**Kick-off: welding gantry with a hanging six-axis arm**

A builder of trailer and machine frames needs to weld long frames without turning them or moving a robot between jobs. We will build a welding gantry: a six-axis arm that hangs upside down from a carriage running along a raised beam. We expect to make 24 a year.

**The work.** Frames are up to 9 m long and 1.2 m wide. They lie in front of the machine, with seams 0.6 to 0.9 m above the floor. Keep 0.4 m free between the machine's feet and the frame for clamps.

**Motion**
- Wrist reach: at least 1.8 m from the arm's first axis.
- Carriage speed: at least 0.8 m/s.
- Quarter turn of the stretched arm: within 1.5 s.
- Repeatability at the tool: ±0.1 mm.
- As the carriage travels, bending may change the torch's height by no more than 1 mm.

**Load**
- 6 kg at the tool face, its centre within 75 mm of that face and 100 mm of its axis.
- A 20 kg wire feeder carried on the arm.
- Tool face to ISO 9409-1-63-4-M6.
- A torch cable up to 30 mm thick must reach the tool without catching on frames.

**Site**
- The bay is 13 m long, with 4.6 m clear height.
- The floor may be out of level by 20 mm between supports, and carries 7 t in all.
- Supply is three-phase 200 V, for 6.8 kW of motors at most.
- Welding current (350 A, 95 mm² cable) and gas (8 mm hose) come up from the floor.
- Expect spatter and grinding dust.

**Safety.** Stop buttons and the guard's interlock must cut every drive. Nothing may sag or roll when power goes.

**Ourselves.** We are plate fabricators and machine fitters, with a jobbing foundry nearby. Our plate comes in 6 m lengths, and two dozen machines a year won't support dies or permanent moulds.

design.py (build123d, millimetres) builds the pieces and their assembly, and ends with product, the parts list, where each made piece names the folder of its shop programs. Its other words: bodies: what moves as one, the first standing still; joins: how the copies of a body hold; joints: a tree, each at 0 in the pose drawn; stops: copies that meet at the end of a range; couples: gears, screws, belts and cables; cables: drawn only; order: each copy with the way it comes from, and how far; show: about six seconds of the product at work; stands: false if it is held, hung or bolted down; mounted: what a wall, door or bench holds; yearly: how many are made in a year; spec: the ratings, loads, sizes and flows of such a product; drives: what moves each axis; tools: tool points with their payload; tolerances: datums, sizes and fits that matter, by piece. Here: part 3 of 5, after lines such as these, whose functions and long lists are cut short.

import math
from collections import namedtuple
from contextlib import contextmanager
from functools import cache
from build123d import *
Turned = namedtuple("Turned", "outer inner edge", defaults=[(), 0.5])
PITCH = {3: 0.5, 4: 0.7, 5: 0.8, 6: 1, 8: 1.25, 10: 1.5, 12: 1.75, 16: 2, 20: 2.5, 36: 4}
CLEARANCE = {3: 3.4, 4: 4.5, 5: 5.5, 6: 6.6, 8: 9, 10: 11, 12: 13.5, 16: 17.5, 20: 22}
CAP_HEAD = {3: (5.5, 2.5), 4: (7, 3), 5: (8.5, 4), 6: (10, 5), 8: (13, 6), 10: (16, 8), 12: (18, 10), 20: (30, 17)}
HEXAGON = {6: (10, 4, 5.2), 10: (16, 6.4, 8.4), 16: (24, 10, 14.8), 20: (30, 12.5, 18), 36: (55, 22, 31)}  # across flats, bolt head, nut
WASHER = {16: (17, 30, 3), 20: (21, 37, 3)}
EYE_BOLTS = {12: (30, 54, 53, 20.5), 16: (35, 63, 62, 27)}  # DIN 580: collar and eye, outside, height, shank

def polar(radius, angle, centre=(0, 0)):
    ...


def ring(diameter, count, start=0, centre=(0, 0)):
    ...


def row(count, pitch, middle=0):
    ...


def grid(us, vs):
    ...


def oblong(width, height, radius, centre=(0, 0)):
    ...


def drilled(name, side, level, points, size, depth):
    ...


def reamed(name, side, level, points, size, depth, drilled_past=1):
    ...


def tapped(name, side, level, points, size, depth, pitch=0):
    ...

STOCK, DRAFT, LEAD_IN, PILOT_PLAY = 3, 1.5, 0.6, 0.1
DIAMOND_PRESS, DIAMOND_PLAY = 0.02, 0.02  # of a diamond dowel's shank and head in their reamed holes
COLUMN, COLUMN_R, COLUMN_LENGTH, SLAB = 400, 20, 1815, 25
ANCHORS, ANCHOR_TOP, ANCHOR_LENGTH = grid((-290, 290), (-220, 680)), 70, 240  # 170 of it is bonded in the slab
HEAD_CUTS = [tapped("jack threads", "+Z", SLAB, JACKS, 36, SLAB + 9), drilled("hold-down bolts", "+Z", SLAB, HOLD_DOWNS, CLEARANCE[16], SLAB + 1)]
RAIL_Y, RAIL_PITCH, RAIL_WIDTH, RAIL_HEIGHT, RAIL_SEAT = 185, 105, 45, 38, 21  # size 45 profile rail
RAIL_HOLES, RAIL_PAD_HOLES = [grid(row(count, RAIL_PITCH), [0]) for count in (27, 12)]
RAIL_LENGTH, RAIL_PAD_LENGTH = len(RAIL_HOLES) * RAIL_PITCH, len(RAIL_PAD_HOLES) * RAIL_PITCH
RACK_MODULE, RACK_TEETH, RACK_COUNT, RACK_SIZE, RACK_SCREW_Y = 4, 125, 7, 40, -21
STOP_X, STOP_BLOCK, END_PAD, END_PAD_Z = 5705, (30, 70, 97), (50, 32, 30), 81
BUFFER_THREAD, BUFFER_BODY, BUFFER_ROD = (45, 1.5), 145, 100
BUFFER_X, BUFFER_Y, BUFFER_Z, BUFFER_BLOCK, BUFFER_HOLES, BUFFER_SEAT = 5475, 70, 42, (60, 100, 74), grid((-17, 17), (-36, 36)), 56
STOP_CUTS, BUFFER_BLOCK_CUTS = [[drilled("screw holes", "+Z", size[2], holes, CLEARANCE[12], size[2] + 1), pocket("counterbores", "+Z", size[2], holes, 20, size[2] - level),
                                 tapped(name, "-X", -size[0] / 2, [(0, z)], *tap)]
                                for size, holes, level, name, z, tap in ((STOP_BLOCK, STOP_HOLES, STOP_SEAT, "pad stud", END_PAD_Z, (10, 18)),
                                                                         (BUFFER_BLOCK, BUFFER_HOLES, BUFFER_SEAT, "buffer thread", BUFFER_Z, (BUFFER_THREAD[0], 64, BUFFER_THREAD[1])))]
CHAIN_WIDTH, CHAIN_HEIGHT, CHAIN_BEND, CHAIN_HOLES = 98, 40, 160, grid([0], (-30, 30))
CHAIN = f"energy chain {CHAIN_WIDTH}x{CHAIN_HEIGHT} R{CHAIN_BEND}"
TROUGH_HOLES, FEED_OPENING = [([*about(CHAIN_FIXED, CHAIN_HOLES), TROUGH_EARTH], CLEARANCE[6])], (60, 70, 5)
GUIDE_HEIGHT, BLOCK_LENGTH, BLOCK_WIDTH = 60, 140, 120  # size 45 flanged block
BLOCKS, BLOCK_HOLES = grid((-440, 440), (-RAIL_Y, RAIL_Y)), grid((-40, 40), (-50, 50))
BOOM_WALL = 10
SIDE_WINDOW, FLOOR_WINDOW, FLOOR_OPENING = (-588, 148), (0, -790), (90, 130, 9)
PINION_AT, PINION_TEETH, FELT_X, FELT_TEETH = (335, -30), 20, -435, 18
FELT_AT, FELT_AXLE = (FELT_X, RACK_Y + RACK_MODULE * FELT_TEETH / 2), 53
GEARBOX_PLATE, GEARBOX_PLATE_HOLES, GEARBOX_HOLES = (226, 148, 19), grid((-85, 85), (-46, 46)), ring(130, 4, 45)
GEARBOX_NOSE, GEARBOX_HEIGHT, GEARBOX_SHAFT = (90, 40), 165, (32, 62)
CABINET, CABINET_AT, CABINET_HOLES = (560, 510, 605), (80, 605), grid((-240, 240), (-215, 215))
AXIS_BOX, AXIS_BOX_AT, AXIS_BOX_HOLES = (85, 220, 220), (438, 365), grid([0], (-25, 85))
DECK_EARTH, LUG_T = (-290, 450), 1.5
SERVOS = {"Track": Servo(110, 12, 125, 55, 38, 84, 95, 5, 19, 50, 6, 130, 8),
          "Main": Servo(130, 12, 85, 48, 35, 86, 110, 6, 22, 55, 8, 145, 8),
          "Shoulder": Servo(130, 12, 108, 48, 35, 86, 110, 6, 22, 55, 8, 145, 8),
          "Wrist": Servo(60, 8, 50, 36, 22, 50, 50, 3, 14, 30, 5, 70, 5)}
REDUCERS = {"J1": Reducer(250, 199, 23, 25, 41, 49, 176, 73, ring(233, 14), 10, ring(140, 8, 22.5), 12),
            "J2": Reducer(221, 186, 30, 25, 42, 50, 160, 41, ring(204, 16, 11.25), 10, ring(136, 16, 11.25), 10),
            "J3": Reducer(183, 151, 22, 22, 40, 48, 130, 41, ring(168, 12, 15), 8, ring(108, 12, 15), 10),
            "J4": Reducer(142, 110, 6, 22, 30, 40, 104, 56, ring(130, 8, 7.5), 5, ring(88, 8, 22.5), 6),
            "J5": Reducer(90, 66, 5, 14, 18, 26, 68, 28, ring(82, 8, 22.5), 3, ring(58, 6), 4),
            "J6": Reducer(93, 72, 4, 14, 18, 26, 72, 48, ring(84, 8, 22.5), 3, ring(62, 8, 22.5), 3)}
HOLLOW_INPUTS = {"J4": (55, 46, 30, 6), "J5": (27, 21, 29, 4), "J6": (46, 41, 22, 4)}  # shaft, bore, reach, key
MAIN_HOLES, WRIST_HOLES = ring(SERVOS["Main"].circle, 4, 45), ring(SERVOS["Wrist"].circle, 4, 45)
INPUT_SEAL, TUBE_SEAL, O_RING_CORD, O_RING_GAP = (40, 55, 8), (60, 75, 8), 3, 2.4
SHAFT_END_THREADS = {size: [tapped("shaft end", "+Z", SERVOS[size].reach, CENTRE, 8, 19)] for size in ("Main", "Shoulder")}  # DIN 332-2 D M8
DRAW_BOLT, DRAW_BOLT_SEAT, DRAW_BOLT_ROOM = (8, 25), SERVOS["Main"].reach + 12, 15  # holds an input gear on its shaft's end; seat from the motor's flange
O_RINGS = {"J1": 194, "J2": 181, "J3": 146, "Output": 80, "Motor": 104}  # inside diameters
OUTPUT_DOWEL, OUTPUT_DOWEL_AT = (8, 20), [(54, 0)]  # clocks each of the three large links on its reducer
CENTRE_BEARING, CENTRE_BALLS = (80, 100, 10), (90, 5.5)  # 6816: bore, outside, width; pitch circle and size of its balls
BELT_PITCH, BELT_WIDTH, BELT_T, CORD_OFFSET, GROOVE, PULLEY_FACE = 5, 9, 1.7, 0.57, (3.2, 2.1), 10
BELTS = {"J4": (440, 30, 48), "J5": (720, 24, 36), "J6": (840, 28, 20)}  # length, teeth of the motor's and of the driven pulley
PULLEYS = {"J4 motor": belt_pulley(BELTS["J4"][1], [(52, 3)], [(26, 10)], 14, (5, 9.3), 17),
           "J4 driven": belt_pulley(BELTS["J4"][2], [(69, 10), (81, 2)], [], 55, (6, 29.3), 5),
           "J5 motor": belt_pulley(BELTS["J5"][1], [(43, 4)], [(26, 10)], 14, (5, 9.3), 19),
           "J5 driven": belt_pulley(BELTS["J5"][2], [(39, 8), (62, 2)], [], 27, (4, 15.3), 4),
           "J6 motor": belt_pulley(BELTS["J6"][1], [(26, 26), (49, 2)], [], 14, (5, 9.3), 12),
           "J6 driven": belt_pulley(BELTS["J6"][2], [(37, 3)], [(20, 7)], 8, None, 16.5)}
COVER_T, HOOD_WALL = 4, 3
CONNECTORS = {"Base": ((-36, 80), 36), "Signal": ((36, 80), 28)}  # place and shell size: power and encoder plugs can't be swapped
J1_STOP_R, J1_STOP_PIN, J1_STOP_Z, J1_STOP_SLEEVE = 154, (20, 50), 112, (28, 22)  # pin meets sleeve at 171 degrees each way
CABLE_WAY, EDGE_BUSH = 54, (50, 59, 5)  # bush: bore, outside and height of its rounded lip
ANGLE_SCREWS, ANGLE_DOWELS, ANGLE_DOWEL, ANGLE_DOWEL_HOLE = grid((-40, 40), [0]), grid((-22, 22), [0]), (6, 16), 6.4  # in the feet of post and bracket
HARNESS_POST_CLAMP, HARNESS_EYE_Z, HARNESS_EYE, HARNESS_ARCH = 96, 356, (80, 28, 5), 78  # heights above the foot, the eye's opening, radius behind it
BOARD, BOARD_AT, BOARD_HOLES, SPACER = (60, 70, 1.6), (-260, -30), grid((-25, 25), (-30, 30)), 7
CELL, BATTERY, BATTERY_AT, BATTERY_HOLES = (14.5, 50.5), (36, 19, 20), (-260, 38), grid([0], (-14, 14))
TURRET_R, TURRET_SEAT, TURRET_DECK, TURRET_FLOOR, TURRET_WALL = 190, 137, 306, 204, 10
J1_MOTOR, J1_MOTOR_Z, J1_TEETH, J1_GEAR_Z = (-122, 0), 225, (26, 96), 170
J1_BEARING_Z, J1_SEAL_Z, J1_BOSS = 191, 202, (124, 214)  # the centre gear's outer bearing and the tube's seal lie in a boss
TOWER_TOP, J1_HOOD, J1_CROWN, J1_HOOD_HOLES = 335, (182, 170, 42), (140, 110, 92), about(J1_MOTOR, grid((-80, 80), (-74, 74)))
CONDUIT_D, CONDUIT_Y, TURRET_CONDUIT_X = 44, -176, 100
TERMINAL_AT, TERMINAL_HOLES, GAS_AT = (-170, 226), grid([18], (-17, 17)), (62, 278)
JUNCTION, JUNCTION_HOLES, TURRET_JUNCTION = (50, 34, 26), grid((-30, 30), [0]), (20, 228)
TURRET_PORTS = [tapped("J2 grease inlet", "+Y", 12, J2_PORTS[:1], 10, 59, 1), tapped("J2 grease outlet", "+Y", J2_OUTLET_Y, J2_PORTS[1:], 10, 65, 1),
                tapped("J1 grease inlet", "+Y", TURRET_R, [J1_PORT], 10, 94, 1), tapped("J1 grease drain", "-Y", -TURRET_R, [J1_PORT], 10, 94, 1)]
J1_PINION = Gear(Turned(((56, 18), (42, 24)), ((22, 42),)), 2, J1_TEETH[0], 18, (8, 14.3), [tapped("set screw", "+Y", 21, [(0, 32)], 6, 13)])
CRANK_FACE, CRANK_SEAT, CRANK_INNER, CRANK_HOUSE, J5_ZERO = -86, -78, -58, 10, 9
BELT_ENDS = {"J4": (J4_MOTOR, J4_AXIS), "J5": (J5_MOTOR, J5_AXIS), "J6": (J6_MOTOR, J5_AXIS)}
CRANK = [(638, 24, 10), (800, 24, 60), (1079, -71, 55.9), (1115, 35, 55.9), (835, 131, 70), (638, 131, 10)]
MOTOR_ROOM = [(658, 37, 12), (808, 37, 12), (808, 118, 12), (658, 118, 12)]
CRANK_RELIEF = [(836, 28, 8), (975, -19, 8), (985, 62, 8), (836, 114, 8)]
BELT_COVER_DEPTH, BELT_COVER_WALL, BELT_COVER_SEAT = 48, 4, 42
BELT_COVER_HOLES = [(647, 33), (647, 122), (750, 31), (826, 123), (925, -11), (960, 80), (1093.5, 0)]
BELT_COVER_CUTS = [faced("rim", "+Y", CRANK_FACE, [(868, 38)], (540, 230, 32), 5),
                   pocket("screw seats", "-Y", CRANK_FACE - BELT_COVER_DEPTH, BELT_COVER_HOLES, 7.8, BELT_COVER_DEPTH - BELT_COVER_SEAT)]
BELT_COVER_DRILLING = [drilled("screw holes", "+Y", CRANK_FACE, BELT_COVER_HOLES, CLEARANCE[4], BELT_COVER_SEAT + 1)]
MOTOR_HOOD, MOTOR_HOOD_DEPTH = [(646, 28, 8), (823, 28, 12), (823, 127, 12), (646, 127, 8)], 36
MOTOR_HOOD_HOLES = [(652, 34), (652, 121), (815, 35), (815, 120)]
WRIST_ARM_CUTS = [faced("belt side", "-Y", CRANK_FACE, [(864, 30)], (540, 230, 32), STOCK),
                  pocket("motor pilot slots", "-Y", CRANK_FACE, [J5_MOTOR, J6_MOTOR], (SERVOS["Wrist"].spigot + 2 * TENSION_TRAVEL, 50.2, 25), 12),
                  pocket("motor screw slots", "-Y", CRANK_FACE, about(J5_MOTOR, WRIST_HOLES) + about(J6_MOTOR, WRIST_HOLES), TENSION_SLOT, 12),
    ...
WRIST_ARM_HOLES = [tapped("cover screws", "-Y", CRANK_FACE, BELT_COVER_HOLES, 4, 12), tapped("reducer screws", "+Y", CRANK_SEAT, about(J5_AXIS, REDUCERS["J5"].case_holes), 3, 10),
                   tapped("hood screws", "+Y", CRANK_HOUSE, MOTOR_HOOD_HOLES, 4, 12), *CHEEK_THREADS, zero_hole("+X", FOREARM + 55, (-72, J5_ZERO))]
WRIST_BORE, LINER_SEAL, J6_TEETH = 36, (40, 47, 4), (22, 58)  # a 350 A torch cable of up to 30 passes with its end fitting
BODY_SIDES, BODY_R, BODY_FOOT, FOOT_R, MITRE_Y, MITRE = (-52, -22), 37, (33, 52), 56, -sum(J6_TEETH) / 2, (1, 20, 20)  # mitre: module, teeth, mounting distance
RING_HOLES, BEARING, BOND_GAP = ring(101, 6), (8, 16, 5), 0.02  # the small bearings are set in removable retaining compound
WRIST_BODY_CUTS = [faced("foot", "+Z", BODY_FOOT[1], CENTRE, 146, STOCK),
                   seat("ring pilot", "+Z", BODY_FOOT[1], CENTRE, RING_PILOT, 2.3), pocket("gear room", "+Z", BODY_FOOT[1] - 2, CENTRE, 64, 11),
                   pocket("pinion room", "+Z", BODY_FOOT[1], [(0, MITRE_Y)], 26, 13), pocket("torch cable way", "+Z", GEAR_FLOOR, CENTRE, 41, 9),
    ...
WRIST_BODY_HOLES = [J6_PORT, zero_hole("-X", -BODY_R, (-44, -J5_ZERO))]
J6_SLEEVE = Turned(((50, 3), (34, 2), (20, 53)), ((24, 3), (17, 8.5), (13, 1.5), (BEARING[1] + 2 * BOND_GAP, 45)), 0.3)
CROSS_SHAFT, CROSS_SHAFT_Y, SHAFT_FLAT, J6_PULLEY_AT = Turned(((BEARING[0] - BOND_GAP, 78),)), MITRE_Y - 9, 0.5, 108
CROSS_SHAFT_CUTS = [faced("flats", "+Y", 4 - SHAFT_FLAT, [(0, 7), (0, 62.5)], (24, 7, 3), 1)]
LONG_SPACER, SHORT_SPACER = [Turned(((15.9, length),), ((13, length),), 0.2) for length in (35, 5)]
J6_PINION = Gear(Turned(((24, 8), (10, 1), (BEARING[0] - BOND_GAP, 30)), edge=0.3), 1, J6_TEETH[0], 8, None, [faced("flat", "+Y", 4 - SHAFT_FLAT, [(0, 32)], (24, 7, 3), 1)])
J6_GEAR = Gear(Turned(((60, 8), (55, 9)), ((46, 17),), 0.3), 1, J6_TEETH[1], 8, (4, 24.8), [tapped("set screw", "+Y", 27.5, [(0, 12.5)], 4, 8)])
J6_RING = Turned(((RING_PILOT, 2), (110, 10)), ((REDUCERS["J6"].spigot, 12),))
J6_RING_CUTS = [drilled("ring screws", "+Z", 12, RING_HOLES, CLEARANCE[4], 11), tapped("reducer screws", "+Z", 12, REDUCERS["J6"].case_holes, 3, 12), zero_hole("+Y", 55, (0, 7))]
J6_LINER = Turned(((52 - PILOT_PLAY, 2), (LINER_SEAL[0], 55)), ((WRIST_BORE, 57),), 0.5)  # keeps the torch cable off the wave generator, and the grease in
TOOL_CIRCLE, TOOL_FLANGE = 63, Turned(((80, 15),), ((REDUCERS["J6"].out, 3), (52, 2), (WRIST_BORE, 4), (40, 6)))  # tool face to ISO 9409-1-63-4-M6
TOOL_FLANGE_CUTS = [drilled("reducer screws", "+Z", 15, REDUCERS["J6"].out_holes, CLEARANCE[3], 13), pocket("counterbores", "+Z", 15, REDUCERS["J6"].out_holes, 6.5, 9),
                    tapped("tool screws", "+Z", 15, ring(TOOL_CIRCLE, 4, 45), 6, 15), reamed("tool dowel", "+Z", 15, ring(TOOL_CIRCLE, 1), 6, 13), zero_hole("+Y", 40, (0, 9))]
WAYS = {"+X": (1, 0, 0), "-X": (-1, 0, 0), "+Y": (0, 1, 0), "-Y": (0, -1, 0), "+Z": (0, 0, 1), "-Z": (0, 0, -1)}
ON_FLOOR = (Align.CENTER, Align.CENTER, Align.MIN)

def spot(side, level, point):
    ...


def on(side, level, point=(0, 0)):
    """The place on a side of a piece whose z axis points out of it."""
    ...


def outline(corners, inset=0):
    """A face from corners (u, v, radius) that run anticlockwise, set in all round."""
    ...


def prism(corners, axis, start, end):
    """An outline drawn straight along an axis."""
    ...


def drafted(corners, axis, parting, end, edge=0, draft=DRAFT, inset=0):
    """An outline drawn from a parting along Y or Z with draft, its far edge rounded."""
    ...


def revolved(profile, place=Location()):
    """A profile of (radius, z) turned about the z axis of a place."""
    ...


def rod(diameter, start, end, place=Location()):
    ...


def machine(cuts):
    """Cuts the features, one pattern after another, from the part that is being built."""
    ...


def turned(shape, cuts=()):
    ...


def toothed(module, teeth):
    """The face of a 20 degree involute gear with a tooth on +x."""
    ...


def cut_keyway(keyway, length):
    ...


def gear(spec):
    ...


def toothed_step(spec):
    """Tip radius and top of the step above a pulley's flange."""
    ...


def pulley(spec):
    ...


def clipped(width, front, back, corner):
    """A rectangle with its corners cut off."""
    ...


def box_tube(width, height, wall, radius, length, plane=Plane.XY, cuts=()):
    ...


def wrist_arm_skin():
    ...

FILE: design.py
@cache
def wrist_arm_rooms():
    return prism(MOTOR_ROOM, "Y", CRANK_SEAT + STOCK, CRANK_HOUSE + 10), drafted(CRANK_RELIEF, "Y", CRANK_FACE - 10, CRANK_INNER - 9, 5)


def make_wrist_arm():
    with BuildPart() as part:
        add(wrist_arm_skin())
        add(list(wrist_arm_rooms()), mode=Mode.SUBTRACT)
        machine(WRIST_ARM_CUTS + WRIST_ARM_HOLES)
    return part.part


def hood_room(corners, axis, start, end, holes, edge, boss, wall):
    way = math.copysign(1, end - start)
    with BuildPart() as room:
        add(drafted(corners, axis, start - way, end - way * wall, edge - wall, inset=wall))
        add([rod(boss, start - 2 * way, end, on("+" + axis, 0, point)) for point in holes], mode=Mode.SUBTRACT)
    return room.part


def hood(corners, axis, start, end, holes, seat_height, edge, boss=13):
    """A shell with a rounded crown and sunken screw seats on bosses."""
    places = [on("+" + axis, start, point) for point in holes]
    with BuildPart() as part:
        add(drafted(corners, axis, start, end, edge))
        add(hood_room(corners, axis, start, end, holes, edge, boss, HOOD_WALL), mode=Mode.SUBTRACT)
        add([rod(CLEARANCE[4], 0, seat_height, place) for place in places], mode=Mode.SUBTRACT)
        add([rod(8.5, seat_height, abs(end - start) + 1, place) for place in places], mode=Mode.SUBTRACT)
    return part.part


def make_j1_motor_hood():
    """A low lid over the well, and a crown with cut corners over the encoder and its plug."""
    length, width, height = J1_CROWN
    crown, lid = [(J1_MOTOR[0] + 10 + u, v, 12) for u, v, _ in clipped(length, -width / 2, width / 2, 20)], TOWER_TOP + J1_HOOD[2]
    with BuildPart() as part:
        add(hood(oblong(*J1_HOOD[:2], 14, J1_MOTOR), "Z", TOWER_TOP, lid, J1_HOOD_HOLES, 25, 6, 22))
        add(drafted(crown, "Z", lid - 1, TOWER_TOP + height, 6))
        add(drafted(crown, "Z", lid - 2 * HOOD_WALL, TOWER_TOP + height - HOOD_WALL, 3, inset=HOOD_WALL), mode=Mode.SUBTRACT)
    return part.part


def belt_cover_skin():
    return drafted(CRANK, "Y", CRANK_FACE + 2, CRANK_FACE - BELT_COVER_DEPTH, 8)


def belt_cover_room():
    return hood_room(CRANK, "Y", CRANK_FACE + 2, CRANK_FACE - BELT_COVER_DEPTH, BELT_COVER_HOLES, 8, 14, BELT_COVER_WALL)


def make_belt_cover():
    with BuildPart() as part:
        add(belt_cover_skin())
        add(belt_cover_room(), mode=Mode.SUBTRACT)
        machine(BELT_COVER_CUTS + BELT_COVER_DRILLING)
    return part.part


def make_wrist_motor_hood():
    return hood(MOTOR_HOOD, "Y", CRANK_HOUSE, CRANK_HOUSE + MOTOR_HOOD_DEPTH, MOTOR_HOOD_HOLES, 25, 6)


def make_j5_motor_pulley():
    return pulley(PULLEYS["J5 motor"])


def make_j5_driven_pulley():
    return pulley(PULLEYS["J5 driven"])


def make_j6_motor_pulley():
    return pulley(PULLEYS["J6 motor"])


def make_j6_driven_pulley():
    return pulley(PULLEYS["J6 driven"])


# ======== Wrist
@cache
def wrist_body_skin():
    top, face = BODY_FOOT[0], BODY_FOOT[1] + STOCK
    with BuildPart() as skin:
        add(prism([(-BODY_R + 1, -BODY_R, 35), (BODY_R - 1, -BODY_R, 35), (BODY_R + 2, face, 0), (-BODY_R - 2, face, 0)], "Y", -60, -10))
        add(prism([(-FOOT_R, -40, 0), (BODY_SIDES[1] + 2, -40, 0), (BODY_SIDES[1] + 5, face, 0), (-FOOT_R - STOCK, face, 0)], "X", -50, 50), mode=Mode.INTERSECT)
        with BuildSketch(Plane.XZ):
            add(outline([(0, top, 0), (FOOT_R - 0.6, top, 3), (FOOT_R, face, 0), (0, face, 0)]))
        revolve(axis=Axis.Z)
    return skin.part


def make_wrist_body():
    with BuildPart() as part:
        add(wrist_body_skin())
        machine(WRIST_BODY_CUTS + WRIST_BODY_HOLES)
    return part.part


def make_j6_sleeve():
    return turned(J6_SLEEVE)


def make_cross_shaft():
    return turned(CROSS_SHAFT, CROSS_SHAFT_CUTS)


def make_long_spacer():
    return turned(LONG_SPACER)


def make_short_spacer():
    return turned(SHORT_SPACER)


def make_j6_pinion():
    return gear(J6_PINION)


def make_j6_gear():
    return gear(J6_GEAR)

def make_j6_ring():
    return turned(J6_RING, J6_RING_CUTS)


def make_j6_liner():
    return turned(J6_LINER)


def make_tool_flange():
    return turned(TOOL_FLANGE, TOOL_FLANGE_CUTS)


# ======== Standard parts
def shank(d, length):
    tip = min(0.12 * d, 0.6)
    return [(0, -length), (d / 2 - tip, -length), (d / 2, tip - length), (d / 2, 0)]


def hex_prism(flats, start, height, mode=Mode.ADD):
    with BuildSketch(Plane.XY.offset(start)) as hexagon:
        RegularPolygon(flats / 2, 6, major_radius=False)
    extrude(hexagon.sketch, amount=height, mode=mode)


def make_cap_screw(d, length):
    head, key = CAP_HEAD[d]
    with BuildPart() as part:
        add(revolved([*shank(d, length), (head / 2, 0), (head / 2, 0.9 * d), (head / 2 - 0.09 * d, d), (0, d)]))
        hex_prism(key, 0.45 * d, d, Mode.SUBTRACT)
    return part.part


def make_hex_bolt(d, length):
    with BuildPart() as part:
        add(revolved([*shank(d, length), (0, 0)]))
        hex_prism(HEXAGON[d][0], 0, HEXAGON[d][1])
    return part.part


def make_set_screw(d, length):
    with BuildPart() as part:
        add(revolved([*shank(d, length), (0, 0)]))
        hex_prism(d / 2, -0.4 * min(d, length), d, Mode.SUBTRACT)
    return part.part


def make_stud(d, length):
    return revolved([*shank(d, length), (0, 0)])


def make_nut(d):
    with BuildPart() as part:
        hex_prism(HEXAGON[d][0], 0, HEXAGON[d][2])
        Hole(d / 2)
    return part.part


def make_bush(bore, outside, height):
    return revolved([(bore / 2, 0), (outside / 2, 0), (outside / 2, height), (bore / 2, height)])


def make_dowel(d, length):
    return turned(Turned(((d, length),), edge=0.1 * d))


def make_diamond_dowel(d, length):
    """The free half is relieved to two narrow lands, on +y and -y."""
    with BuildPart() as part:
        add(turned(Turned(((d + DIAMOND_PRESS, length / 2), (d - DIAMOND_PLAY, length / 2)), edge=0.1 * d)))
        with BuildSketch(Plane.XY.offset(length / 2)):
            Circle(d)
            Polygon((0.45 * d, 0), (0, 0.6 * d), (-0.45 * d, 0), (0, -0.6 * d), align=None, mode=Mode.SUBTRACT)
        extrude(amount=length, mode=Mode.SUBTRACT)
    return part.part


def make_bearing_outer(size, bore):
    return turned(Turned((size[1:],), ((bore, size[2]),), 0.3))


def make_centre_bearing_ring(outer):
    (bore, outside, width), (circle, ball) = CENTRE_BEARING, CENTRE_BALLS
    with BuildPart() as part:
        add(make_bearing_outer(CENTRE_BEARING, circle) if outer else make_bush(bore, circle - 0.1, width))
        with Locations((0, 0, width / 2)):
            Torus(circle / 2, ball / 2 + (0 if outer else 0.05), mode=Mode.ADD if outer else Mode.SUBTRACT)
    return part.part


def make_lip_seal(shaft, bore, width):
    a, b, t = shaft / 2, bore / 2, width / 4
    return revolved([(a, 0), (b - 0.6, 0), (b, 0.6), (b, width), (b - t, width), (b - t, t), (a + 1.25 * t, t), (a + 1.25 * t, width - t), (a, width - t)])


def make_o_ring(bore):
    return Solid.make_torus((bore + O_RING_CORD) / 2, O_RING_CORD / 2)


def make_sealing_cap():
    return revolved([(0, 0), (22.5, 0), (22.5, -5.4), (21.9, -6), (20, -6), (20, -2), (0, -2)])


def make_grommet(hole, bore, length):
    return revolved([(bore / 2, 0), (hole / 2, 0), (hole / 2, -length), (bore / 2, -length)])


def make_window_grommet(opening, depth):
    width, length, radius = opening
    return box_tube(width + 0.9, length + 0.9, 3.5, radius + 0.45, -depth)


def make_edge_bush():
    bore, outside, lip = EDGE_BUSH
    with BuildPart() as part:
        with BuildSketch(Plane.XZ):
            add(outline([(bore / 2, -10, 0), (CABLE_WAY / 2, -10, 0.5), (CABLE_WAY / 2, 0, 0), (outside / 2, 0, 0), (outside / 2, lip, 1), (bore / 2, lip, 3)]))
        revolve(axis=Axis.Z)
    return part.part


def make_buffer():
    d = BUFFER_THREAD[0]
    return revolved([*shank(d, BUFFER_BODY), (6.5, 0), (6.5, BUFFER_ROD - 14), (17.5, BUFFER_ROD - 14), (17.5, BUFFER_ROD), (0, BUFFER_ROD)])


def make_end_pad():
    with BuildPart() as part:
        add(prism(oblong(*END_PAD[:2], 3), "Z", 0, END_PAD[2]))
        add(make_stud(10, 15))
    return part.part


def make_stop_pad(diameter, height, stud, stud_length):
    with BuildPart() as part:
        add(revolved([*shank(stud, stud_length), (diameter / 2, 0), (diameter / 2, height), (0, height)]))
        fillet(part.edges().sort_by(Axis.Z)[-1], diameter / 10)
    return part.part


# ======== Servo motors: the flange is z = 0, the shaft points to +z and the sockets to +y
def servo_sockets(s):
    """Width and mouth of the power socket, and of the smaller encoder socket."""
    brake_z = -s.flange - s.stack - s.brake / 2
    return [(round(0.24 * s.square), on("+Y", 0.46 * s.square + 2, (0, brake_z))), (round(0.18 * s.square), on("+Y", s.cap / 2 + 3, (0, brake_z - (s.brake + s.encoder) / 2)))]


def servo_section(s, square, start, length):
    with BuildSketch(Plane.XY.offset(start)) as section:
        Rectangle(square, square)
        with Locations(*ring(s.circle + 0.6 * s.square, 4, 45)):
            Circle(0.3 * s.square + CAP_HEAD[s.screw][0] / 2 + 1, mode=Mode.SUBTRACT)
    extrude(section.sketch, amount=-length)


def add_socket(s, which):
    width, place = servo_sockets(s)[which]
    add(rod(width, -0.1 * s.square, 0, place))
    add(rod(0.7 * width, -4, 0, place), mode=Mode.SUBTRACT)
    add(place * Solid.make_box(2, 1.5, 4, Plane((0.35 * width - 1.5, -0.75, -4))))  # polarising key


def make_servo_stator(name, hole):
    s = SERVOS[name]
    with BuildPart() as part:
        add(prism(oblong(s.square, s.square, 8), "Z", -s.flange, 0))
        servo_section(s, s.square, -s.flange, s.stack)
        add(turned(Turned(((s.spigot, s.pilot + 1),))).moved(Pos(0, 0, -1)))
        add(rod(0.5 * s.square + 1, -s.stack - s.flange + 4, -s.flange - 4), mode=Mode.SUBTRACT)
        Hole(s.shaft / 2 + 0.05)
        with Locations(*ring(s.circle, 4, 45)):
            Hole(hole / 2)
    return part.part


def make_servo_rotor(name):
    s = SERVOS[name]
    with BuildPart() as part:
        add(rod(s.shaft, -s.flange - s.stack - s.brake - 8, s.reach))
        chamfer(part.edges().sort_by(Axis.Z)[-1], 0.6)
        add(rod(0.5 * s.square, -s.stack - s.flange + 4.2, -s.flange - 4.2))
        add(Solid.make_box(s.shaft / 2 + 0.38 * s.key, s.key - 0.04, 0.7 * s.reach, Plane((0, 0.02 - s.key / 2, 0.25 * s.reach))))
        machine(SHAFT_END_THREADS.get(name, []))
    return part.part


def make_servo_brake(name):
    s = SERVOS[name]
    with BuildPart() as part:
        servo_section(s, 0.92 * s.square, -s.flange - s.stack, s.brake)
        add_socket(s, 0)
        add(rod(s.shaft + 0.1, -300, 0), mode=Mode.SUBTRACT)
    return part.part


def make_servo_encoder(name):
    s = SERVOS[name]
    start = -s.flange - s.stack - s.brake
    with BuildPart() as part:
        add(rod(s.cap, start - s.encoder, start))
        fillet(part.edges().sort_by(Axis.Z)[0], 1.5)
        add_socket(s, 1)
        add(rod(s.shaft + 1, start - 9, start), mode=Mode.SUBTRACT)
    return part.part


def make_servo_plug(name, which):
    width, _ = servo_sockets(SERVOS[name])[which]
    with BuildPart() as part:
        add(revolved([(0, -3.8), (0.35 * width, -3.8), (0.35 * width, 0), (width / 2, 0), (width / 2, 0.35 * width), (0.3 * width, 0.5 * width), (0, 0.5 * width)]))
        add(Solid.make_box(3, 1.8, 4, Plane((0.35 * width - 1.7, -0.9, -4))), mode=Mode.SUBTRACT)
    return part.part


# ======== Reducers: the mounting face is z = 0, the output faces +z
def output_threads(name):
    r = REDUCERS[name]
    return [tapped("output", "+Z", r.height, r.out_holes, r.out_screw, 2 * r.out_screw + 6)]


def make_reducer_case(name):
    r = REDUCERS[name]
    a, b, race = r.out / 2, (r.spigot - PILOT_PLAY * (1 if r.spigot > 100 else 0.3)) / 2, r.out * 0.02
    cycloidal = name not in HOLLOW_INPUTS
    groove = [(b, -14), (b - O_RING_GAP, -14), (b - O_RING_GAP, -10), (b, -10)] if cycloidal else []
    nose, floor = (b, [(a, -r.back)]) if cycloidal else (a + 2, [(a, 1), (r.bore / 2, 1), (r.bore / 2, -r.back)])
    with BuildPart() as part:
        add(revolved([(b - 0.6, -r.back), (b, 0.6 - r.back), *groove, (b, 0), (r.od / 2, 0), (r.od / 2, r.flange), (nose, r.flange), (nose, r.front),
                      (a, r.front), (a, r.flange - 2), (a + race, r.flange - 2), (a + race, 4), (a, 4), *floor]))
        with Locations(*r.case_holes):
            Hole(CLEARANCE[r.case_screw] / 2)
    return part.part


def make_reducer_output(name):
    r = REDUCERS[name]
    a, b, race, start = (r.out - PILOT_PLAY) / 2, r.bore / 2, r.out * 0.02, 1.5 if name in HOLLOW_INPUTS else 1 - r.back
    with BuildPart() as part:
        add(revolved([(b, start), (a, start), (a, 4.05), (a + race, 4.05), (a + race, r.flange - 2.05), (a, r.flange - 2.05),
                      (a, r.height - 0.6), (a - 0.6, r.height), (b, r.height)]))
        if name == "J1":
            add(rod(r.bore + 8, 9.9, 20.1), mode=Mode.SUBTRACT)
        if name == "J5":
            add(rod(34, r.height - 3, r.height), mode=Mode.SUBTRACT)
        if name not in HOLLOW_INPUTS:
            machine([reamed("dowel", "+Z", r.height, OUTPUT_DOWEL_AT, OUTPUT_DOWEL[0], OUTPUT_DOWEL[1] / 2 + 1)])
        machine(output_threads(name))
    return part.part


def make_centre_gear():
    start = TURRET_SEAT - J1_GEAR_Z
    with BuildPart() as part:
        with BuildSketch(Plane.XY.offset(start)):
            add(toothed(J1_PINION.module, J1_TEETH[1]))
        extrude(amount=-16)
        add(rod(REDUCERS["J1"].bore - 0.1, start, 30))
        add(rod(REDUCERS["J1"].bore + 7.9, 10, 20))  # the reducer's own bearing for this gear
        shoulder = TURRET_SEAT - J1_BEARING_Z
        add([rod(CENTRE_BEARING[0] + 6, start, shoulder), rod(CENTRE_BEARING[0], shoulder, shoulder - CENTRE_BEARING[2])])
        Hole(32)
    return part.part


def make_input_gear(length):
    """Slides over the motor's shaft and key (H7 on h6), and is drawn against the shaft's end; z = 0 is the motor's flange."""
    s = SERVOS["Main"]
    with BuildPart() as part:
        add(turned(Turned(((INPUT_SEAL[0], length),), edge=1)).moved(Pos(0, 0, s.pilot + 0.5)))
        add(rod(s.shaft, 0, s.reach), mode=Mode.SUBTRACT)
        cut_keyway(J1_PINION.keyway, s.reach)
        add(rod(CLEARANCE[DRAW_BOLT[0]], s.reach, DRAW_BOLT_SEAT), mode=Mode.SUBTRACT)
        add(rod(DRAW_BOLT_ROOM, DRAW_BOLT_SEAT, DRAW_BOLT_SEAT + length), mode=Mode.SUBTRACT)
    return part.part


def make_wave_generator(name):
    shaft, bore, reach, key = HOLLOW_INPUTS[name]
    r = REDUCERS[name]
    with BuildPart() as part:
        add(turned(Turned(((shaft, reach - r.back + 1), (r.bore - 0.1, r.back + r.height - 6)), ((bore, reach + r.height - 5),))).moved(Pos(0, 0, -reach)))
        add(Solid.make_box(2.6, key - 0.04, 15, Plane((shaft / 2 - 1, 0.02 - key / 2, 1 - reach))))
    return part.part


def make_mitre_gear():
    """The apex is the origin, the hub lies toward -z."""
    module, teeth, distance = MITRE
    r = module * teeth / 2
    cone = lambda height, across, scale: Vector(r + height * 0.707, across, height * 0.707 - r) * scale
    shape = [(-2, -0.9), (-0.7, -0.88), (0, -0.74), (1, -0.3), (1, 0.3), (0, 0.74), (-0.7, 0.88), (-2, 0.9)]
    with BuildPart() as part:
        add(revolved([(4, -distance), (5.2, -distance), (5.2, 0.5 - distance), (7.5, 0.5 - distance), (7.5, -12.6), (9.15, -10.95), (6.2, -7.4), (4, -7.4)]))
        tooth = Solid.make_loft([Wire.make_polygon([cone(h, across, scale) for h, across in shape]) for scale in (0.72, 0.99)], True)
        add([Rot(0, 0, 360 * k / teeth) * tooth for k in range(teeth)])
        add(rod(4, 0, 9, on("+Y", 0, (0, 4 - distance))), mode=Mode.SUBTRACT)
    return part.part


def make_belt(name):
    small, large = [toothed_step(PULLEYS[f"{name} {end}"])[0] + 0.02 for end in ("motor", "driven")]
    a, b = BELT_ENDS[name]
    heading, spread = math.degrees(math.atan2(b[1] - a[1], b[0] - a[0])), math.degrees(math.acos((small - large) / math.dist(a, b)))
    with BuildPart() as part:
        with BuildSketch():
            for more, mode in ((BELT_T, Mode.ADD), (0, Mode.SUBTRACT)):
                with BuildLine():
                    first = ThreePointArc(*[polar(small + more, heading + turn, a) for turn in (spread, 180, -spread)])
                    second = ThreePointArc(*[polar(large + more, heading + turn, b) for turn in (-spread, 0, spread)])
                    Line(first @ 1, second @ 0)
                    Line(second @ 1, first @ 0)
                make_face(mode=mode)
        extrude(amount=BELT_WIDTH)
    return part.part


# ======== Track parts
BLOCK_THREADS = [tapped("mounting", "+Z", GUIDE_HEIGHT, BLOCK_HOLES, 12, 18)]
GEARBOX_THREADS = [tapped("motor", "+Z", GEARBOX_HEIGHT, GEARBOX_HOLES, 8, 20)]


def rail_section(play):
    half, top = RAIL_WIDTH / 2 + play, RAIL_HEIGHT + play
    side = [(half, 0), (half, 12), (half - 6, 17), (half - 6, 22 - play), (half, 28 - play), (half, top - 4), (half - 4, top)]
    return [(y, z, 0) for y, z in side + [(-y, z) for y, z in side[::-1]]]


def make_rail():
    with BuildPart() as part:
        add(prism(rail_section(0), "X", -RAIL_LENGTH / 2, RAIL_LENGTH / 2))
        with Locations(*[(x, y, RAIL_HEIGHT) for x, y in RAIL_HOLES]):
            CounterBoreHole(7, 10, RAIL_HEIGHT - RAIL_SEAT, RAIL_HEIGHT)
    return part.part


def make_guide_block():
    with BuildPart() as part:
        add(prism(oblong(86, 49, 3, (0, 34)), "X", -BLOCK_LENGTH / 2, BLOCK_LENGTH / 2))
        add(prism(oblong(BLOCK_WIDTH, 24, 1, (0, GUIDE_HEIGHT - 12)), "X", -52, 52))
        add(prism(rail_section(0.02), "X", -BLOCK_LENGTH, BLOCK_LENGTH), mode=Mode.SUBTRACT)
        machine(BLOCK_THREADS)
    return part.part


def make_gearbox_case():
    s = SERVOS["Track"]
    with BuildPart() as part:
        add(turned(Turned((GEARBOX_NOSE, (108, GEARBOX_HEIGHT - 1)))).moved(Pos(0, 0, -GEARBOX_NOSE[1])))
        add(prism(oblong(115, 115, 8), "Z", 0, 14))
        add(prism(oblong(118, 118, 8), "Z", GEARBOX_HEIGHT - 52, GEARBOX_HEIGHT))
        add(revolved([(0, -50), (20.05, -50), (20.05, 20), (35, 20), (35, 100), (20.05, 100), (20.05, 159), (s.spigot / 2, 159), (s.spigot / 2, 170), (0, 170)]), mode=Mode.SUBTRACT)
        machine([drilled("foot", "+Z", 14, GEARBOX_HOLES, CLEARANCE[8], 15), *GEARBOX_THREADS])
    return part.part


def make_gearbox_output():
    r, end = GEARBOX_SHAFT[0] / 2, -GEARBOX_NOSE[1] - 1
    with BuildPart() as part:
        add(revolved([(0, end - GEARBOX_SHAFT[1]), (r - 1, end - GEARBOX_SHAFT[1]), (r, end - GEARBOX_SHAFT[1] + 1), (r, end), (20, end), (20, 20.1), (34, 20.1), (34, 99.9), (0, 99.9)]))
        add(Solid.make_box(r + 3, 9.96, 50, Plane((0, -4.98, end - 56))))
    return part.part


def make_gearbox_input():
    """The sun wheel's hub; z = 0 is the motor's flange."""
    s = SERVOS["Track"]
    with BuildPart() as part:
        add(rod(40, 8, GEARBOX_HEIGHT - 100.2))
        add(rod(s.shaft, 0, s.reach), mode=Mode.SUBTRACT)
        cut_keyway((s.key, 12.3), s.reach)
    return part.part


def make_felt_pinion():
    with BuildPart() as part:
        with BuildSketch():
            add(toothed(RACK_MODULE, FELT_TEETH))
            Circle(6.05, mode=Mode.SUBTRACT)
        extrude(amount=34)
    return part.part


def make_felt_axle():
    return revolved([(0, -3.2), (10, -3.2), (10, -0.2), (6, -0.2), (6, 34.2), (11, 34.2), (11, FELT_AXLE), (6, FELT_AXLE), (6, FELT_AXLE + 14), (0, FELT_AXLE + 14)])


def make_grease_cartridge():
    return revolved([*shank(12, 13), (12, 0), (12, 8), (37, 22), (37, 98), (33, 104), (0, 104)])


def make_chain_bracket():
    with BuildPart() as part:
        Box(70, CHAIN_WIDTH, CHAIN_HEIGHT, align=ON_FLOOR)
        with Locations((0, 0, 6)):
            Box(70, CHAIN_WIDTH - 14, CHAIN_HEIGHT, align=ON_FLOOR, mode=Mode.SUBTRACT)
        with Locations(*CHAIN_HOLES):
            Hole(CLEARANCE[6] / 2)
    return part.part


def make_proximity_switch():
    with BuildPart() as part:
        add(revolved([*shank(18, 85), (9, 8), (6, 8), (6, 26), (0, 26)]))
        hex_prism(24, 0, 4)
    return part.part


# ======== Electrical units
CABINET_THREADS = [tapped("feet", "-Z", 0, CABINET_HOLES, 10, 20)]
AXIS_BOX_THREADS = [tapped("feet", "-Z", 0, AXIS_BOX_HOLES, 10, 20)]
STATION_THREADS = [tapped("back", "-Z", 0, grid([0], (-45, 45)), 6, 12)]
TERMINAL_HEIGHT, CLIP_AXIS = 46, (-20, 14)


def make_controller():
    width, depth, height = CABINET
    with BuildPart() as part:
        Box(*CABINET, align=ON_FLOOR)
        fillet(part.edges().filter_by(Axis.Z), 6)
        with BuildSketch(Plane.XZ.offset(depth / 2)):
            with Locations((-60, 330)):
                Rectangle(190, 520)
        extrude(amount=-60, mode=Mode.SUBTRACT)
        with BuildSketch(Plane.XZ.offset(depth / 2)):
            with Locations(*grid([195], row(8, 58, 330))):
                with GridLocations(1, 16, 1, 3):
                    Rectangle(120, 11)
        extrude(amount=-8, mode=Mode.SUBTRACT)
        with BuildSketch(Plane.YZ.offset(width / 2)):
            with Locations((-50, 470)):
                with GridLocations(1, 16, 1, 10):
                    Rectangle(130, 8)
            for centre, slots in (((-200, 500), 6), ((105, 430), 14)):
                with Locations(centre):
                    with GridLocations(1, 16, 1, slots):
                        Rectangle(60, 8)
            with Locations((185, 365)):
                with GridLocations(28, 70, 2, 2):
                    Rectangle(12, 50)
            with Locations((depth / 2 - 30, height / 2)):
                Rectangle(3, height)
        extrude(amount=-8, mode=Mode.SUBTRACT)
        for x in (25 - width / 2, width / 2 - 25):
            add(rod(22, height, height + 10, Pos(x, 0)))
            add(on("+Y", 0, (x, height + 29)) * Solid.make_torus(21, 5))
        add([rod(d, 0, height, on("+X", width / 2, point)) for d, height, point in ((40, 18, (190, 555)), (28, 14, (200, 480)), (16, 5, (70, 275)))])
        machine(CABINET_THREADS)
    return part.part


def make_axis_box():
    with BuildPart() as part:
        Box(*AXIS_BOX, align=ON_FLOOR)
        fillet(part.edges().filter_by(Axis.Z), 4)
        with Locations(*[(0, y, AXIS_BOX[2]) for y in (-60, 20)]):
            Cylinder(17, 30, align=ON_FLOOR)
        machine(AXIS_BOX_THREADS)
    return part.part


def add_stop_button(place):
    add(revolved([(0, 0), (11, 0), (11, 10), (19, 10), (19, 18), (12, 22), (0, 22)], place))


def make_pendant():
    with BuildPart() as part:
        add(drafted([(-55, -110, 25), (55, -110, 25), (62, -30, 20), (80, -10, 15), (80, 95, 25), (-80, 95, 25), (-80, -10, 15), (-62, -30, 20)], "Z", 0, 55, 8))
        add(prism(oblong(112, 70, 3, (0, 22)), "Z", 52, 56), mode=Mode.SUBTRACT)
        with Locations((0, -60, 55)):
            with GridLocations(17, 17, 5, 4):
                Box(13, 13, 3)
        add_stop_button(Pos(52, 74, 55))
        machine(STATION_THREADS)
    return part.part


def make_operating_box():
    with BuildPart() as part:
        add(drafted(oblong(110, 190, 8), "Z", 0, 70, 4, 0.5))
        add_stop_button(Pos(0, 55, 70))
        with Locations(*[(x, y, 70) for x, y in grid((-25, 25), (-55, -5))]):
            Cylinder(13, 8, align=ON_FLOOR)
        machine(STATION_THREADS)
    return part.part


def make_stop_station():
    with BuildPart() as part:
        add(drafted(oblong(80, 130, 8), "Z", 0, 70, 4, 0.5))
        add_stop_button(Pos(0, -25, 70))
        add(make_bush(18, 24, 12).moved(Pos(0, 35, 70)))
        machine(STATION_THREADS)
    return part.part


def make_base_socket(shell):
    r = shell / 2
    with BuildPart() as part:
        add(revolved([(0, -22), (r, -22), (r, 0), (r + 6, 0), (r + 6, 3), (r, 3), (r, 16), (r - 3, 16), (r - 3, 4), (0, 4)]))
        add(Solid.make_box(3, 3, 12, Plane((r - 5, -1.5, 4))))
    return part.part


def make_panel_socket(height):
    return revolved([*shank(20, 12), (17, 0), (17, 4), (14, 4), (14, height), (11, height), (11, height - 8), (0, height - 8)])


def make_weld_plug():
    return revolved([(0, 11), (11, 11), (11, 18), (16, 18), (16, 58), (12, 76), (0, 76)])


def make_eye_bolt(d):
    collar, outside, height, length = EYE_BOLTS[d]
    with BuildPart() as part:
        add(revolved([*shank(d, length), (collar / 2, 0), (collar / 2, d / 2), (0.3 * collar, 0.8 * d), (0, 0.8 * d)]))
        add(on("+X", 0, (0, height - outside / 2 + 1.5)) * Solid.make_torus((outside + collar) / 4, (outside - collar) / 4))
    return part.part


def make_lock_nut(d, flats, height):
    with BuildPart() as part:
        hex_prism(flats, 0, height)
        Hole(d / 2)
    return part.part


def make_earth_lug():
    with BuildPart() as part:
        add(prism(oblong(26, 11, 5, (7.5, 0)), "Z", 0, LUG_T))
        add(rod(6, 11, 22, on("+X", 0, (0, 3.2))))
        Hole(3.2)
    return part.part


def make_gas_inlet():
    with BuildPart() as part:
        add(revolved([*shank(10, 16), (6, 0), (6, 18), (0, 18)]))
        hex_prism(14, 0, 6)
        Hole(3)
    return part.part


def make_base_plug(shell):
    r = shell / 2
    with BuildPart() as part:
        add(revolved([(0, 5), (r - 3, 5), (r - 3, 16), (r + 5, 16), (r + 5, 38), (r, 42), (r, 66), (12, 76), (0, 76)]))
        add(Solid.make_box(4, 3.4, 12, Plane((r - 5.2, -1.7, 4))), mode=Mode.SUBTRACT)
    return part.part


def eared_box(size, holes, screw):
    with BuildPart() as part:
        add(prism(oblong(*size[:2], 4), "Z", 0, size[2]))
        with BuildSketch():
            SlotCenterPoint((0, 0), holes[1], 2 * screw + 3)
        extrude(amount=5)
        with Locations(*holes):
            Hole(CLEARANCE[screw] / 2)
    return part.part


def make_battery():
    with BuildPart() as part:
        add(rod(CELL[0], -CELL[1] / 2, CELL[1] / 2, on("+X", 0, (0, BATTERY[2] / 2))))
    return part.part


def make_battery_holder():
    with BuildPart() as part:
        add(eared_box(BATTERY, BATTERY_HOLES, 3))
        add(make_battery(), mode=Mode.SUBTRACT)
    return part.part


def make_weld_terminal():
    with BuildPart() as part:
        add(drafted(oblong(84, 58, 8), "Z", 0, TERMINAL_HEIGHT, 4))
        add(rod(20, -10, 0))
        with Locations(*[(x, y, TERMINAL_HEIGHT) for x, y in TERMINAL_HOLES]):
            CounterBoreHole(CLEARANCE[4] / 2, 4, TERMINAL_HEIGHT - 36)
    return part.part


def make_gas_outlet():
    with BuildPart() as part:
        add(make_stud(10, 16))
        add(prism(oblong(17, 44, 4, (0, 13)), "Z", 0, 10))
        add(prism(oblong(40, 38, 3, (-4, 46)), "Z", 0, 34))
        add([rod(6, -16, 7), rod(5, 0, 65, on("+Y", 0, (0, 5)))], mode=Mode.SUBTRACT)
    return part.part


def make_cable_clip():
    place = on("+Y", 0, CLIP_AXIS)
    with BuildPart() as part:
        add(prism(oblong(28, 18, 2, (-7, 0)), "Z", 0, 2))
        add(rod(27, -8, 8, place))
        add(rod(23, -9, 9, place), mode=Mode.SUBTRACT)
        Hole(CLEARANCE[4] / 2)
    return part.part


# ======== Parts list: name -> (function, its arguments), and what the piece is
SHAPES, PIECES = {}, {}
YELLOW, WHITE, BLACK, GREY = "#e2c128 paint", "#ebede6 paint", "#1c1c20 paint", "#c9cac6 paint"
S235, S355, DC01, C45, CASE_STEEL = "mild steel S235", "structural steel S355", "steel DC01", "steel C45", "case-hardening steel 16MnCr5"
A356, AL6061 = "aluminium A356", "aluminium 6061-T6"  # the foundry heat-treats the cast links to T6


def made(material, finish, *names):
    for name in names:
        folder = name.lower().replace(" ", "_")
        SHAPES[name] = (globals()["make_" + folder],)
        PIECES[name] = {"folder": folder, "material": material, "finish": finish}


def bought(name, sold_as, shape, finish=None, grams=None, **more):
    SHAPES[name] = shape if isinstance(shape, tuple) else (shape,)
    PIECES[name] = {key: value for key, value in {"bought": sold_as, "finish": finish, "grams": grams, **more}.items() if value}
    return name


def female(cuts):
    return [{"male": False, "d": c.size, "pitch": c.extra, "from": list(p), "to": list(p - Vector(WAYS[c.side]) * c.depth)}
            for c in cuts for p in (spot(c.side, c.level, point) for point in c.points)]


def thread(male, d, start, end, pitch=None):
    return [{"male": male, "d": d, "pitch": pitch or PITCH[d], "from": [0, 0, start], "to": [0, 0, end]}]


made(S355, YELLOW, "Column tube", "Bottom flange", "Left top flange", "Right top flange", "Web", "Cantilever")
made(S235, YELLOW, "Foot plate", "Head plate", "Foot gusset", "Head gusset", "Diaphragm", "End plate", "Lifting sleeve", "Rail pad", "Rack pad", "Trough arm",
     "Cable trough", "Glide rail", "Carriage plate", "Skirt", "Cantilever cap", "Cantilever gusset", "Robot pad", "Mast tube", "Mast foot", "Mast gusset", "Hanger tube",
     "Hanger plate", "Greaser guard", "Adjuster block", "Striker", "Keeper post", "Eye pad")
made(S235, "dark grey paint", "Stop block", "Buffer block")
made(S355, "zinc steel", "J2 clamp ring", "J3 clamp ring")
made(S235, "blackened steel", "Jack pad", "Jack disc", "Switch flag", "Keeper", "Rear keeper", "Gearbox plate")
made(C45, "steel", "Rack", "Cable tube")
made(C45, "blackened steel", "Jack screw", "J6 sleeve", "Cross shaft", "Long spacer", "Short spacer", "Tool flange")
made(CASE_STEEL, "steel", "Track pinion", "J1 pinion", "J6 pinion", "J6 gear")
made("cast iron", WHITE, "Base", "Turret")
made(A356, WHITE, "Lower arm", "Elbow housing", "Forearm tube", "Wrist arm", "Belt cover", "Wrist body")
made(S235, WHITE, "Battery lid", "Connector plate", "Turret cover", "Lower arm cover", "Elbow cover")
made(DC01, WHITE, "Forearm cover")
made("PA12", WHITE, "J4 motor hood", "Wrist motor hood")
made("PA12", "#a9abb0 paint", "J1 motor hood")
made(AL6061, WHITE, "J4 plate", "J4 motor ring", "J4 adapter")
made(AL6061, "aluminium", *[f"{name} pulley" for name in PULLEYS])
made(AL6061, "black anodised aluminium", "J6 ring", "J4 liner", "J6 liner")
made("FR4", "green plastic", "Battery board")
made(S235, WHITE, "Clip bracket", "Harness post", "Harness bracket")
made("PA12", "white plastic", "Harness clamp")
made(S235, YELLOW, "Chain stand")
PIECES["Head plate"]["threads"] = female([HEAD_CUTS[0]._replace(depth=SLAB)])
for name, cuts in (("Turret", TURRET_PORTS), ("Buffer block", [BUFFER_BLOCK_CUTS[-1]._replace(depth=BUFFER_BLOCK[0])])):
    PIECES[name]["threads"] = female(cuts)
JACK_THREADS = [(36, 10, 143), (20, 160, 233)]
PIECES["Jack screw"]["threads"] = [thread(True, *size)[0] for size in JACK_THREADS]

MOTORS = {"Track motor": ("Track", "1.8 kW 6 N m, 3000 rpm", 8000, 9), "Main motor": ("Main", "1.2 kW 5.7 N m, 5000 rpm at most", 7500, 9),
          "Shoulder motor": ("Shoulder", "2 kW 9.6 N m, 5000 rpm at most", 9500, 9), "Wrist motor": ("Wrist", "200 W 0.64 N m, 6000 rpm at most", 1300, 5)}
for name, (size, rating, grams, hole) in MOTORS.items():
    sold_as = f"AC servo motor 200 V {rating}, {SERVOS[size].square} flange, with shaft seal, 24 V spring brake and absolute encoder"
    flange_threads = female([tapped("flange", "+Z", 0, WRIST_HOLES, 5, SERVOS[size].flange)]) if size == "Wrist" else None
    bought(f"{name} stator", sold_as, (make_servo_stator, size, hole), BLACK, 0.55 * grams, threads=flange_threads)
    bought(f"{name} rotor", sold_as, (make_servo_rotor, size), "steel", 0.22 * grams, threads=female(SHAFT_END_THREADS.get(size, [])))
    bought(f"{name} brake", sold_as, (make_servo_brake, size), BLACK, 0.19 * grams)
    bought(f"{name} encoder", sold_as, (make_servo_encoder, size), BLACK, 0.04 * grams)
PLUGS = {"Track motor": "Track", "Main motor": "Main", "Shoulder motor": "Main", "Wrist motor": "Wrist"}
for size, amps, grams in (("Track", 25, 40), ("Main", 46, 50), ("Wrist", 6, 4)):
    bought(f"{size} motor plug", f"keyed servo plug 250 V {amps} A", (make_servo_plug, size, 0), "dark grey plastic", grams)
    bought(f"{size} encoder plug", f"keyed encoder plug 50 V 1 A for a {SERVOS[size].square} flange servo", (make_servo_plug, size, 1), "dark grey plastic", grams / 2)
RATIOS = {"J1": 36.75, "J2": 145, "J3": 121, "J4": -50, "J5": -50, "J6": -30}
for name, sold_as, grams, inlet in (("J1", "hollow cycloidal reducer RV-100C 36.75:1 with main bearings and centre gear", 21000, make_centre_gear),
                                    ("J2", "cycloidal reducer RV-125N 145:1 with main bearings and input gear", 14400, (make_input_gear, 84)),
                                    ("J3", "cycloidal reducer RV-60N 121:1 with main bearings and input gear", 9300, (make_input_gear, 70)),
                                    ("J4", "large-bore hollow strain wave reducer size 32 50:1 with sealed crossed roller bearing", 3100, (make_wave_generator, "J4")),
                                    ("J5", "hollow strain wave reducer size 20 50:1 with sealed crossed roller bearing", 1100, (make_wave_generator, "J5")),
                                    ("J6", "large-bore hollow strain wave reducer size 25 30:1 with sealed crossed roller bearing", 1300, (make_wave_generator, "J6"))):
    bought(f"{name} reducer case", sold_as, (make_reducer_case, name), "blackened steel", 0.42 * grams)
    bought(f"{name} reducer output", sold_as, (make_reducer_output, name), "steel", 0.5 * grams, threads=female(output_threads(name)))
    bought(f"{name} reducer input", sold_as, inlet, "steel", (0.04 if name in ("J2", "J3") else 0.1) * grams)
for name, bore in O_RINGS.items():
    bought(f"{name} O-ring", f"ORING {bore}x{O_RING_CORD}", (make_o_ring, bore), "black rubber", material="rubber NBR")
bought("Input seal", "radial lip seal 40x55x8", (make_lip_seal, *INPUT_SEAL), "black rubber", 14, material="rubber FKM")
bought("Tube seal", "radial lip seal 60x75x8", (make_lip_seal, *TUBE_SEAL), "black rubber", 20, material="rubber NBR")
bought("Liner seal", "radial lip seal 40x47x4", (make_lip_seal, *LINER_SEAL), "black rubber", 3, material="rubber NBR")
bought("Sealing cap", "bore sealing cap 45x6", make_sealing_cap, "black rubber", 12, material="rubber NBR")
bought("Turret grommet", "cable sealing sleeve 28x22", (make_grommet, 28.9, 22, 8), "black rubber", 3, material="rubber NBR")
bought("Elbow grommet", "cable sealing sleeve 32x27", (make_grommet, 32.9, 27, 8), "black rubber", 3, material="rubber NBR")
bought("Conduit grommet", "cable sealing sleeve 50x44", (make_grommet, 50.9, CONDUIT_D, 8), "black rubber", 5, material="rubber NBR")
bought("Window grommet", "rubber edge trim for a 90x130 opening", (make_window_grommet, FLOOR_OPENING, BOOM_WALL), "black rubber", 15, material="rubber NBR")
bought("Trough grommet", "rubber edge trim for a 60x70 opening", (make_window_grommet, FEED_OPENING, 8), "black rubber", 8, material="rubber NBR")
bought("Post grommet", "rubber edge trim for an 80x28 opening", (make_window_grommet, HARNESS_EYE, 2 * COVER_T), "black rubber", 6, material="rubber NBR")
bought("Chain bracket", f"end bracket of an {CHAIN}", make_chain_bracket, "black plastic", 70, material="PA6")
bought("Edge bush", "nylon cable bush 54x50 with rounded lip", make_edge_bush, "white plastic", 8, material="PA6")
bought("Earth lug", "protective earth ring terminal M6, 10 mm2, with serrated washer", make_earth_lug, "nickel", 5)
bought("Grease plug", "DIN 906 plug M10x1", (make_set_screw, 10, 8), "zinc steel", 4, threads=thread(True, 10, 0, -8, 1))
bought("Base grease plug", "DIN 906 taper plug M14x1.5, precoated with sealing thread lock", (make_set_screw, 14, 10), "zinc steel", 9, threads=thread(True, 14, 0, -10, 1.5))
bought("Wrist grease plug", "DIN 906 plug M8x1", (make_set_screw, 8, 8), "zinc steel", 2, threads=thread(True, 8, 0, -8, 1))
bought("Bearing inner", "BEARING 688", (make_bush, BEARING[0], 10.6, BEARING[2]))
bought("Bearing outer", "BEARING 688", (make_bearing_outer, BEARING, 10.7))
bought("Centre bearing inner", "deep groove ball bearing 6816, 80x100x10", (make_centre_bearing_ring, False), "steel", 70)
bought("Centre bearing outer", "deep groove ball bearing 6816, 80x100x10", (make_centre_bearing_ring, True), "steel", 80)
bought("Mitre gear", "hardened mitre gear module 1, 20 teeth, bore 8", make_mitre_gear, "steel", 14, threads=female([tapped("hub", "+Y", 7.5, [(0, 4 - MITRE[2])], 4, 4)]))
for name, (length, *_) in BELTS.items():
    bought(f"{name} belt", f"timing belt HTD {length}-{BELT_PITCH}M-{BELT_WIDTH}", (make_belt, name), "black rubber", round(0.035 * length), material="rubber CR")
bought("Stop pad", "polyurethane stop pad 30x20 M8", (make_stop_pad, 30, 20, 8, 12), "#e6dc8a plastic", 28, threads=thread(True, 8, 0, -12))
bought("Shoulder stop pad", "polyurethane stop pad 40x20 M8", (make_stop_pad, 40, 20, 8, 12), "#e6dc8a plastic", 45, threads=thread(True, 8, 0, -12))
bought("Stop sleeve", "polyurethane sleeve 20x28x22", (make_bush, J1_STOP_PIN[0], *J1_STOP_SLEEVE), "#e6dc8a plastic", 8)
bought("End pad", "polyurethane stop pad 50x32x30 M10", make_end_pad, "#85857c plastic", 160, threads=thread(True, 10, 0, -15))
bought("Buffer", "hydraulic shock absorber M45x1.5, stroke 75, 1110 J", make_buffer, "blackened steel", 1600, threads=thread(True, BUFFER_THREAD[0], 0, -BUFFER_BODY, BUFFER_THREAD[1]))
bought("Buffer lock ring", "lock ring M45x1.5", (make_bush, BUFFER_THREAD[0], 57, 9.5), "blackened steel", 70, threads=thread(False, BUFFER_THREAD[0], 0, 9.5, BUFFER_THREAD[1]))
bought("Rail", "profile rail ball guide size 45 with scrapers", make_rail, "blackened steel", round(10.4 * RAIL_LENGTH))
bought("Guide block", "profile rail ball guide size 45 with scrapers", make_guide_block, "blackened steel", 2800, threads=female(BLOCK_THREADS))
bought("Gearbox case", "planetary gearbox size 115 10:1", make_gearbox_case, BLACK, 4600, threads=female(GEARBOX_THREADS))
bought("Gearbox output", "planetary gearbox size 115 10:1", make_gearbox_output, "steel", 2800)
bought("Gearbox input", "planetary gearbox size 115 10:1", make_gearbox_input, "steel", 400)
bought("Felt pinion", "felt greasing pinion module 4 with axle", make_felt_pinion, "#d8d2bc plastic", 60)
bought("Felt axle", "felt greasing pinion module 4 with axle", make_felt_axle, "steel", 110, threads=thread(True, 12, FELT_AXLE, FELT_AXLE + 14))
bought("Grease cartridge", "automatic lubricator 125 ml", make_grease_cartridge, "#d8c84a plastic", 230, threads=thread(True, 12, 0, -13))
bought("Proximity switch", "inductive switch M18 24 V, 8 mm range, with lock nut", make_proximity_switch, "nickel", 90, threads=thread(True, 18, 0, -85, 1))
bought("Controller", "robot controller 3 x 200 V 7 kVA with main breaker, fans, six servo channels, two-channel stop circuit and safety-rated exclusion zones over all seven axes", make_controller, GREY, 62000, threads=female(CABINET_THREADS))
bought("Axis box", "external axis servo amplifier 200 V 2 kW with brake output", make_axis_box, GREY, 3500, threads=female(AXIS_BOX_THREADS))
bought("Pendant", "teach pendant 24 V with stop button and cradle", make_pendant, "#cfc6b2 plastic", 1000, threads=female(STATION_THREADS))
bought("Operating box", "operating box 24 V with stop button", make_operating_box, GREY, 900, threads=female(STATION_THREADS))
bought("Stop station", "stop station 24 V with two-channel stop button and socket for the guard interlock", make_stop_station, GREY, 500, threads=female(STATION_THREADS))
SOCKET_NUTS = {"Base": "Socket nut", "Signal": "Signal socket nut"}
for (name, (_, shell)), rating in zip(CONNECTORS.items(), ("250 V 46 A", "50 V 3 A")):
    bought(f"{name} socket", f"keyed bulkhead socket size {shell}, {rating}", (make_base_socket, shell), "aluminium", 2.5 * shell, threads=thread(True, shell, 0, -22, 1.5))
    bought(SOCKET_NUTS[name], f"bulkhead lock nut M{shell}x1.5", (make_lock_nut, shell, shell + 10, 6), "nickel", shell, threads=thread(False, shell, 0, 6, 1.5))
    bought(f"{name} plug", f"keyed cable plug size {shell}, {rating}", (make_base_plug, shell), "dark grey paint", 4.5 * shell)
bought("Weld inlet", "insulated welding current panel socket M20x1.5, 350 A", (make_panel_socket, 18), "black plastic", 90, threads=thread(True, 20, 0, -12, 1.5))
bought("Weld inlet nut", "bulkhead lock nut M20x1.5", (make_lock_nut, 20, 24, 5), "nickel", 8, threads=thread(False, 20, 0, 5, 1.5))
bought("Gas inlet", "bulkhead hose union M10x1 for shielding gas", make_gas_inlet, "brass", 20, threads=thread(True, 10, 0, -16, 1))
bought("Gas nut", "bulkhead lock nut M10x1", (make_lock_nut, 10, 14, 8), "brass", 5, threads=thread(False, 10, 0, 8, 1))
bought("Weld plug", "insulated twist-lock welding cable plug for 95 mm2, 350 A", make_weld_plug, "black plastic", 150)
bought("Junction block", "keyed multi-pole harness connector block 250 V 46 A", (eared_box, JUNCTION, JUNCTION_HOLES, 3), "#e8e2cf plastic", 60)
bought("Battery holder", "nylon push-in holder for one AA cell", make_battery_holder, "black plastic", 12, material="PA6")
bought("Battery", "lithium cell AA 3.6 V, sleeved, with fuse, leads and plug", make_battery, "#6a3fa0 plastic", 19)
bought("Board spacer", "nylon spacer 3.2x6x7", (make_bush, 3.2, 6, SPACER), "white plastic", 0.2)
bought("Weld terminal", "insulated welding current terminal 350 A", make_weld_terminal, "#3c3236 plastic", 450)
bought("Gas outlet", "shielding gas outlet block M10x1", make_gas_outlet, "brass", 280, threads=thread(True, 10, 0, -16, 1))
for name, d, load, grams in (("Lifting eye", 12, 340, 180), ("Carriage eye", 16, 700, 280)):
    bought(name, f"DIN 580 eye bolt M{d}, {load} kg", (make_eye_bolt, d), "zinc steel", grams, threads=thread(True, d, 0, -EYE_BOLTS[d][3]))
bought("Feeder socket", "keyed panel socket M20x1.5 for the wire feeder, 60 V 10 A", (make_panel_socket, 10), "dark grey paint", 35, threads=thread(True, 20, 0, -12, 1.5))
bought("Cable clip", "steel cable clip 23", make_cable_clip, "zinc steel", 22)
bought("Jack nut", "hexagon nut M36, 31 high, class 8", (make_nut, 36), "blackened steel", 390, threads=thread(False, 36, 0, HEXAGON[36][2]))
bought("Anchor stud", f"bonded anchor M20x{ANCHOR_LENGTH}, class 8.8, with resin capsule, set {ANCHOR_LENGTH - ANCHOR_TOP} deep", (make_stud, 20, ANCHOR_TOP), "zinc steel", 500,
       threads=thread(True, 20, 0, -ANCHOR_TOP))
for d in (6, 10, 16, 20):
    bought(f"Nut M{d}", f"ISO4032 M{d}", (make_nut, d), "blackened steel")
for d in WASHER:
    bought(f"Washer M{d}", f"ISO7089 M{d}", (make_bush, *WASHER[d]), "blackened steel")
for d, length in ((16, 130), (10, 50)):
    bought(f"Bolt M{d}x{length}", f"ISO4017 M{d}x{length}", (make_hex_bolt, d, length), "blackened steel")
for d, length in ((6, 20), (6, 24), (8, 60), (10, 30), J1_STOP_PIN, ANGLE_DOWEL):
    bought(f"Dowel {d}x{length}", f"ISO2338 {d}x{length}", (make_dowel, d, length))
for name, (d, length) in (("Diamond dowel 6x20", (6, 20)), ("Diamond dowel 10x30", (10, 30)), ("Dowel 8x20", OUTPUT_DOWEL)):
    bought(name, f"hardened and ground diamond dowel pin {d}x{length}, shank r6, head f7", (make_diamond_dowel, d, length), "steel", material=CASE_STEEL)

# ======== Frames of the moving bodies
WORLD = Location()
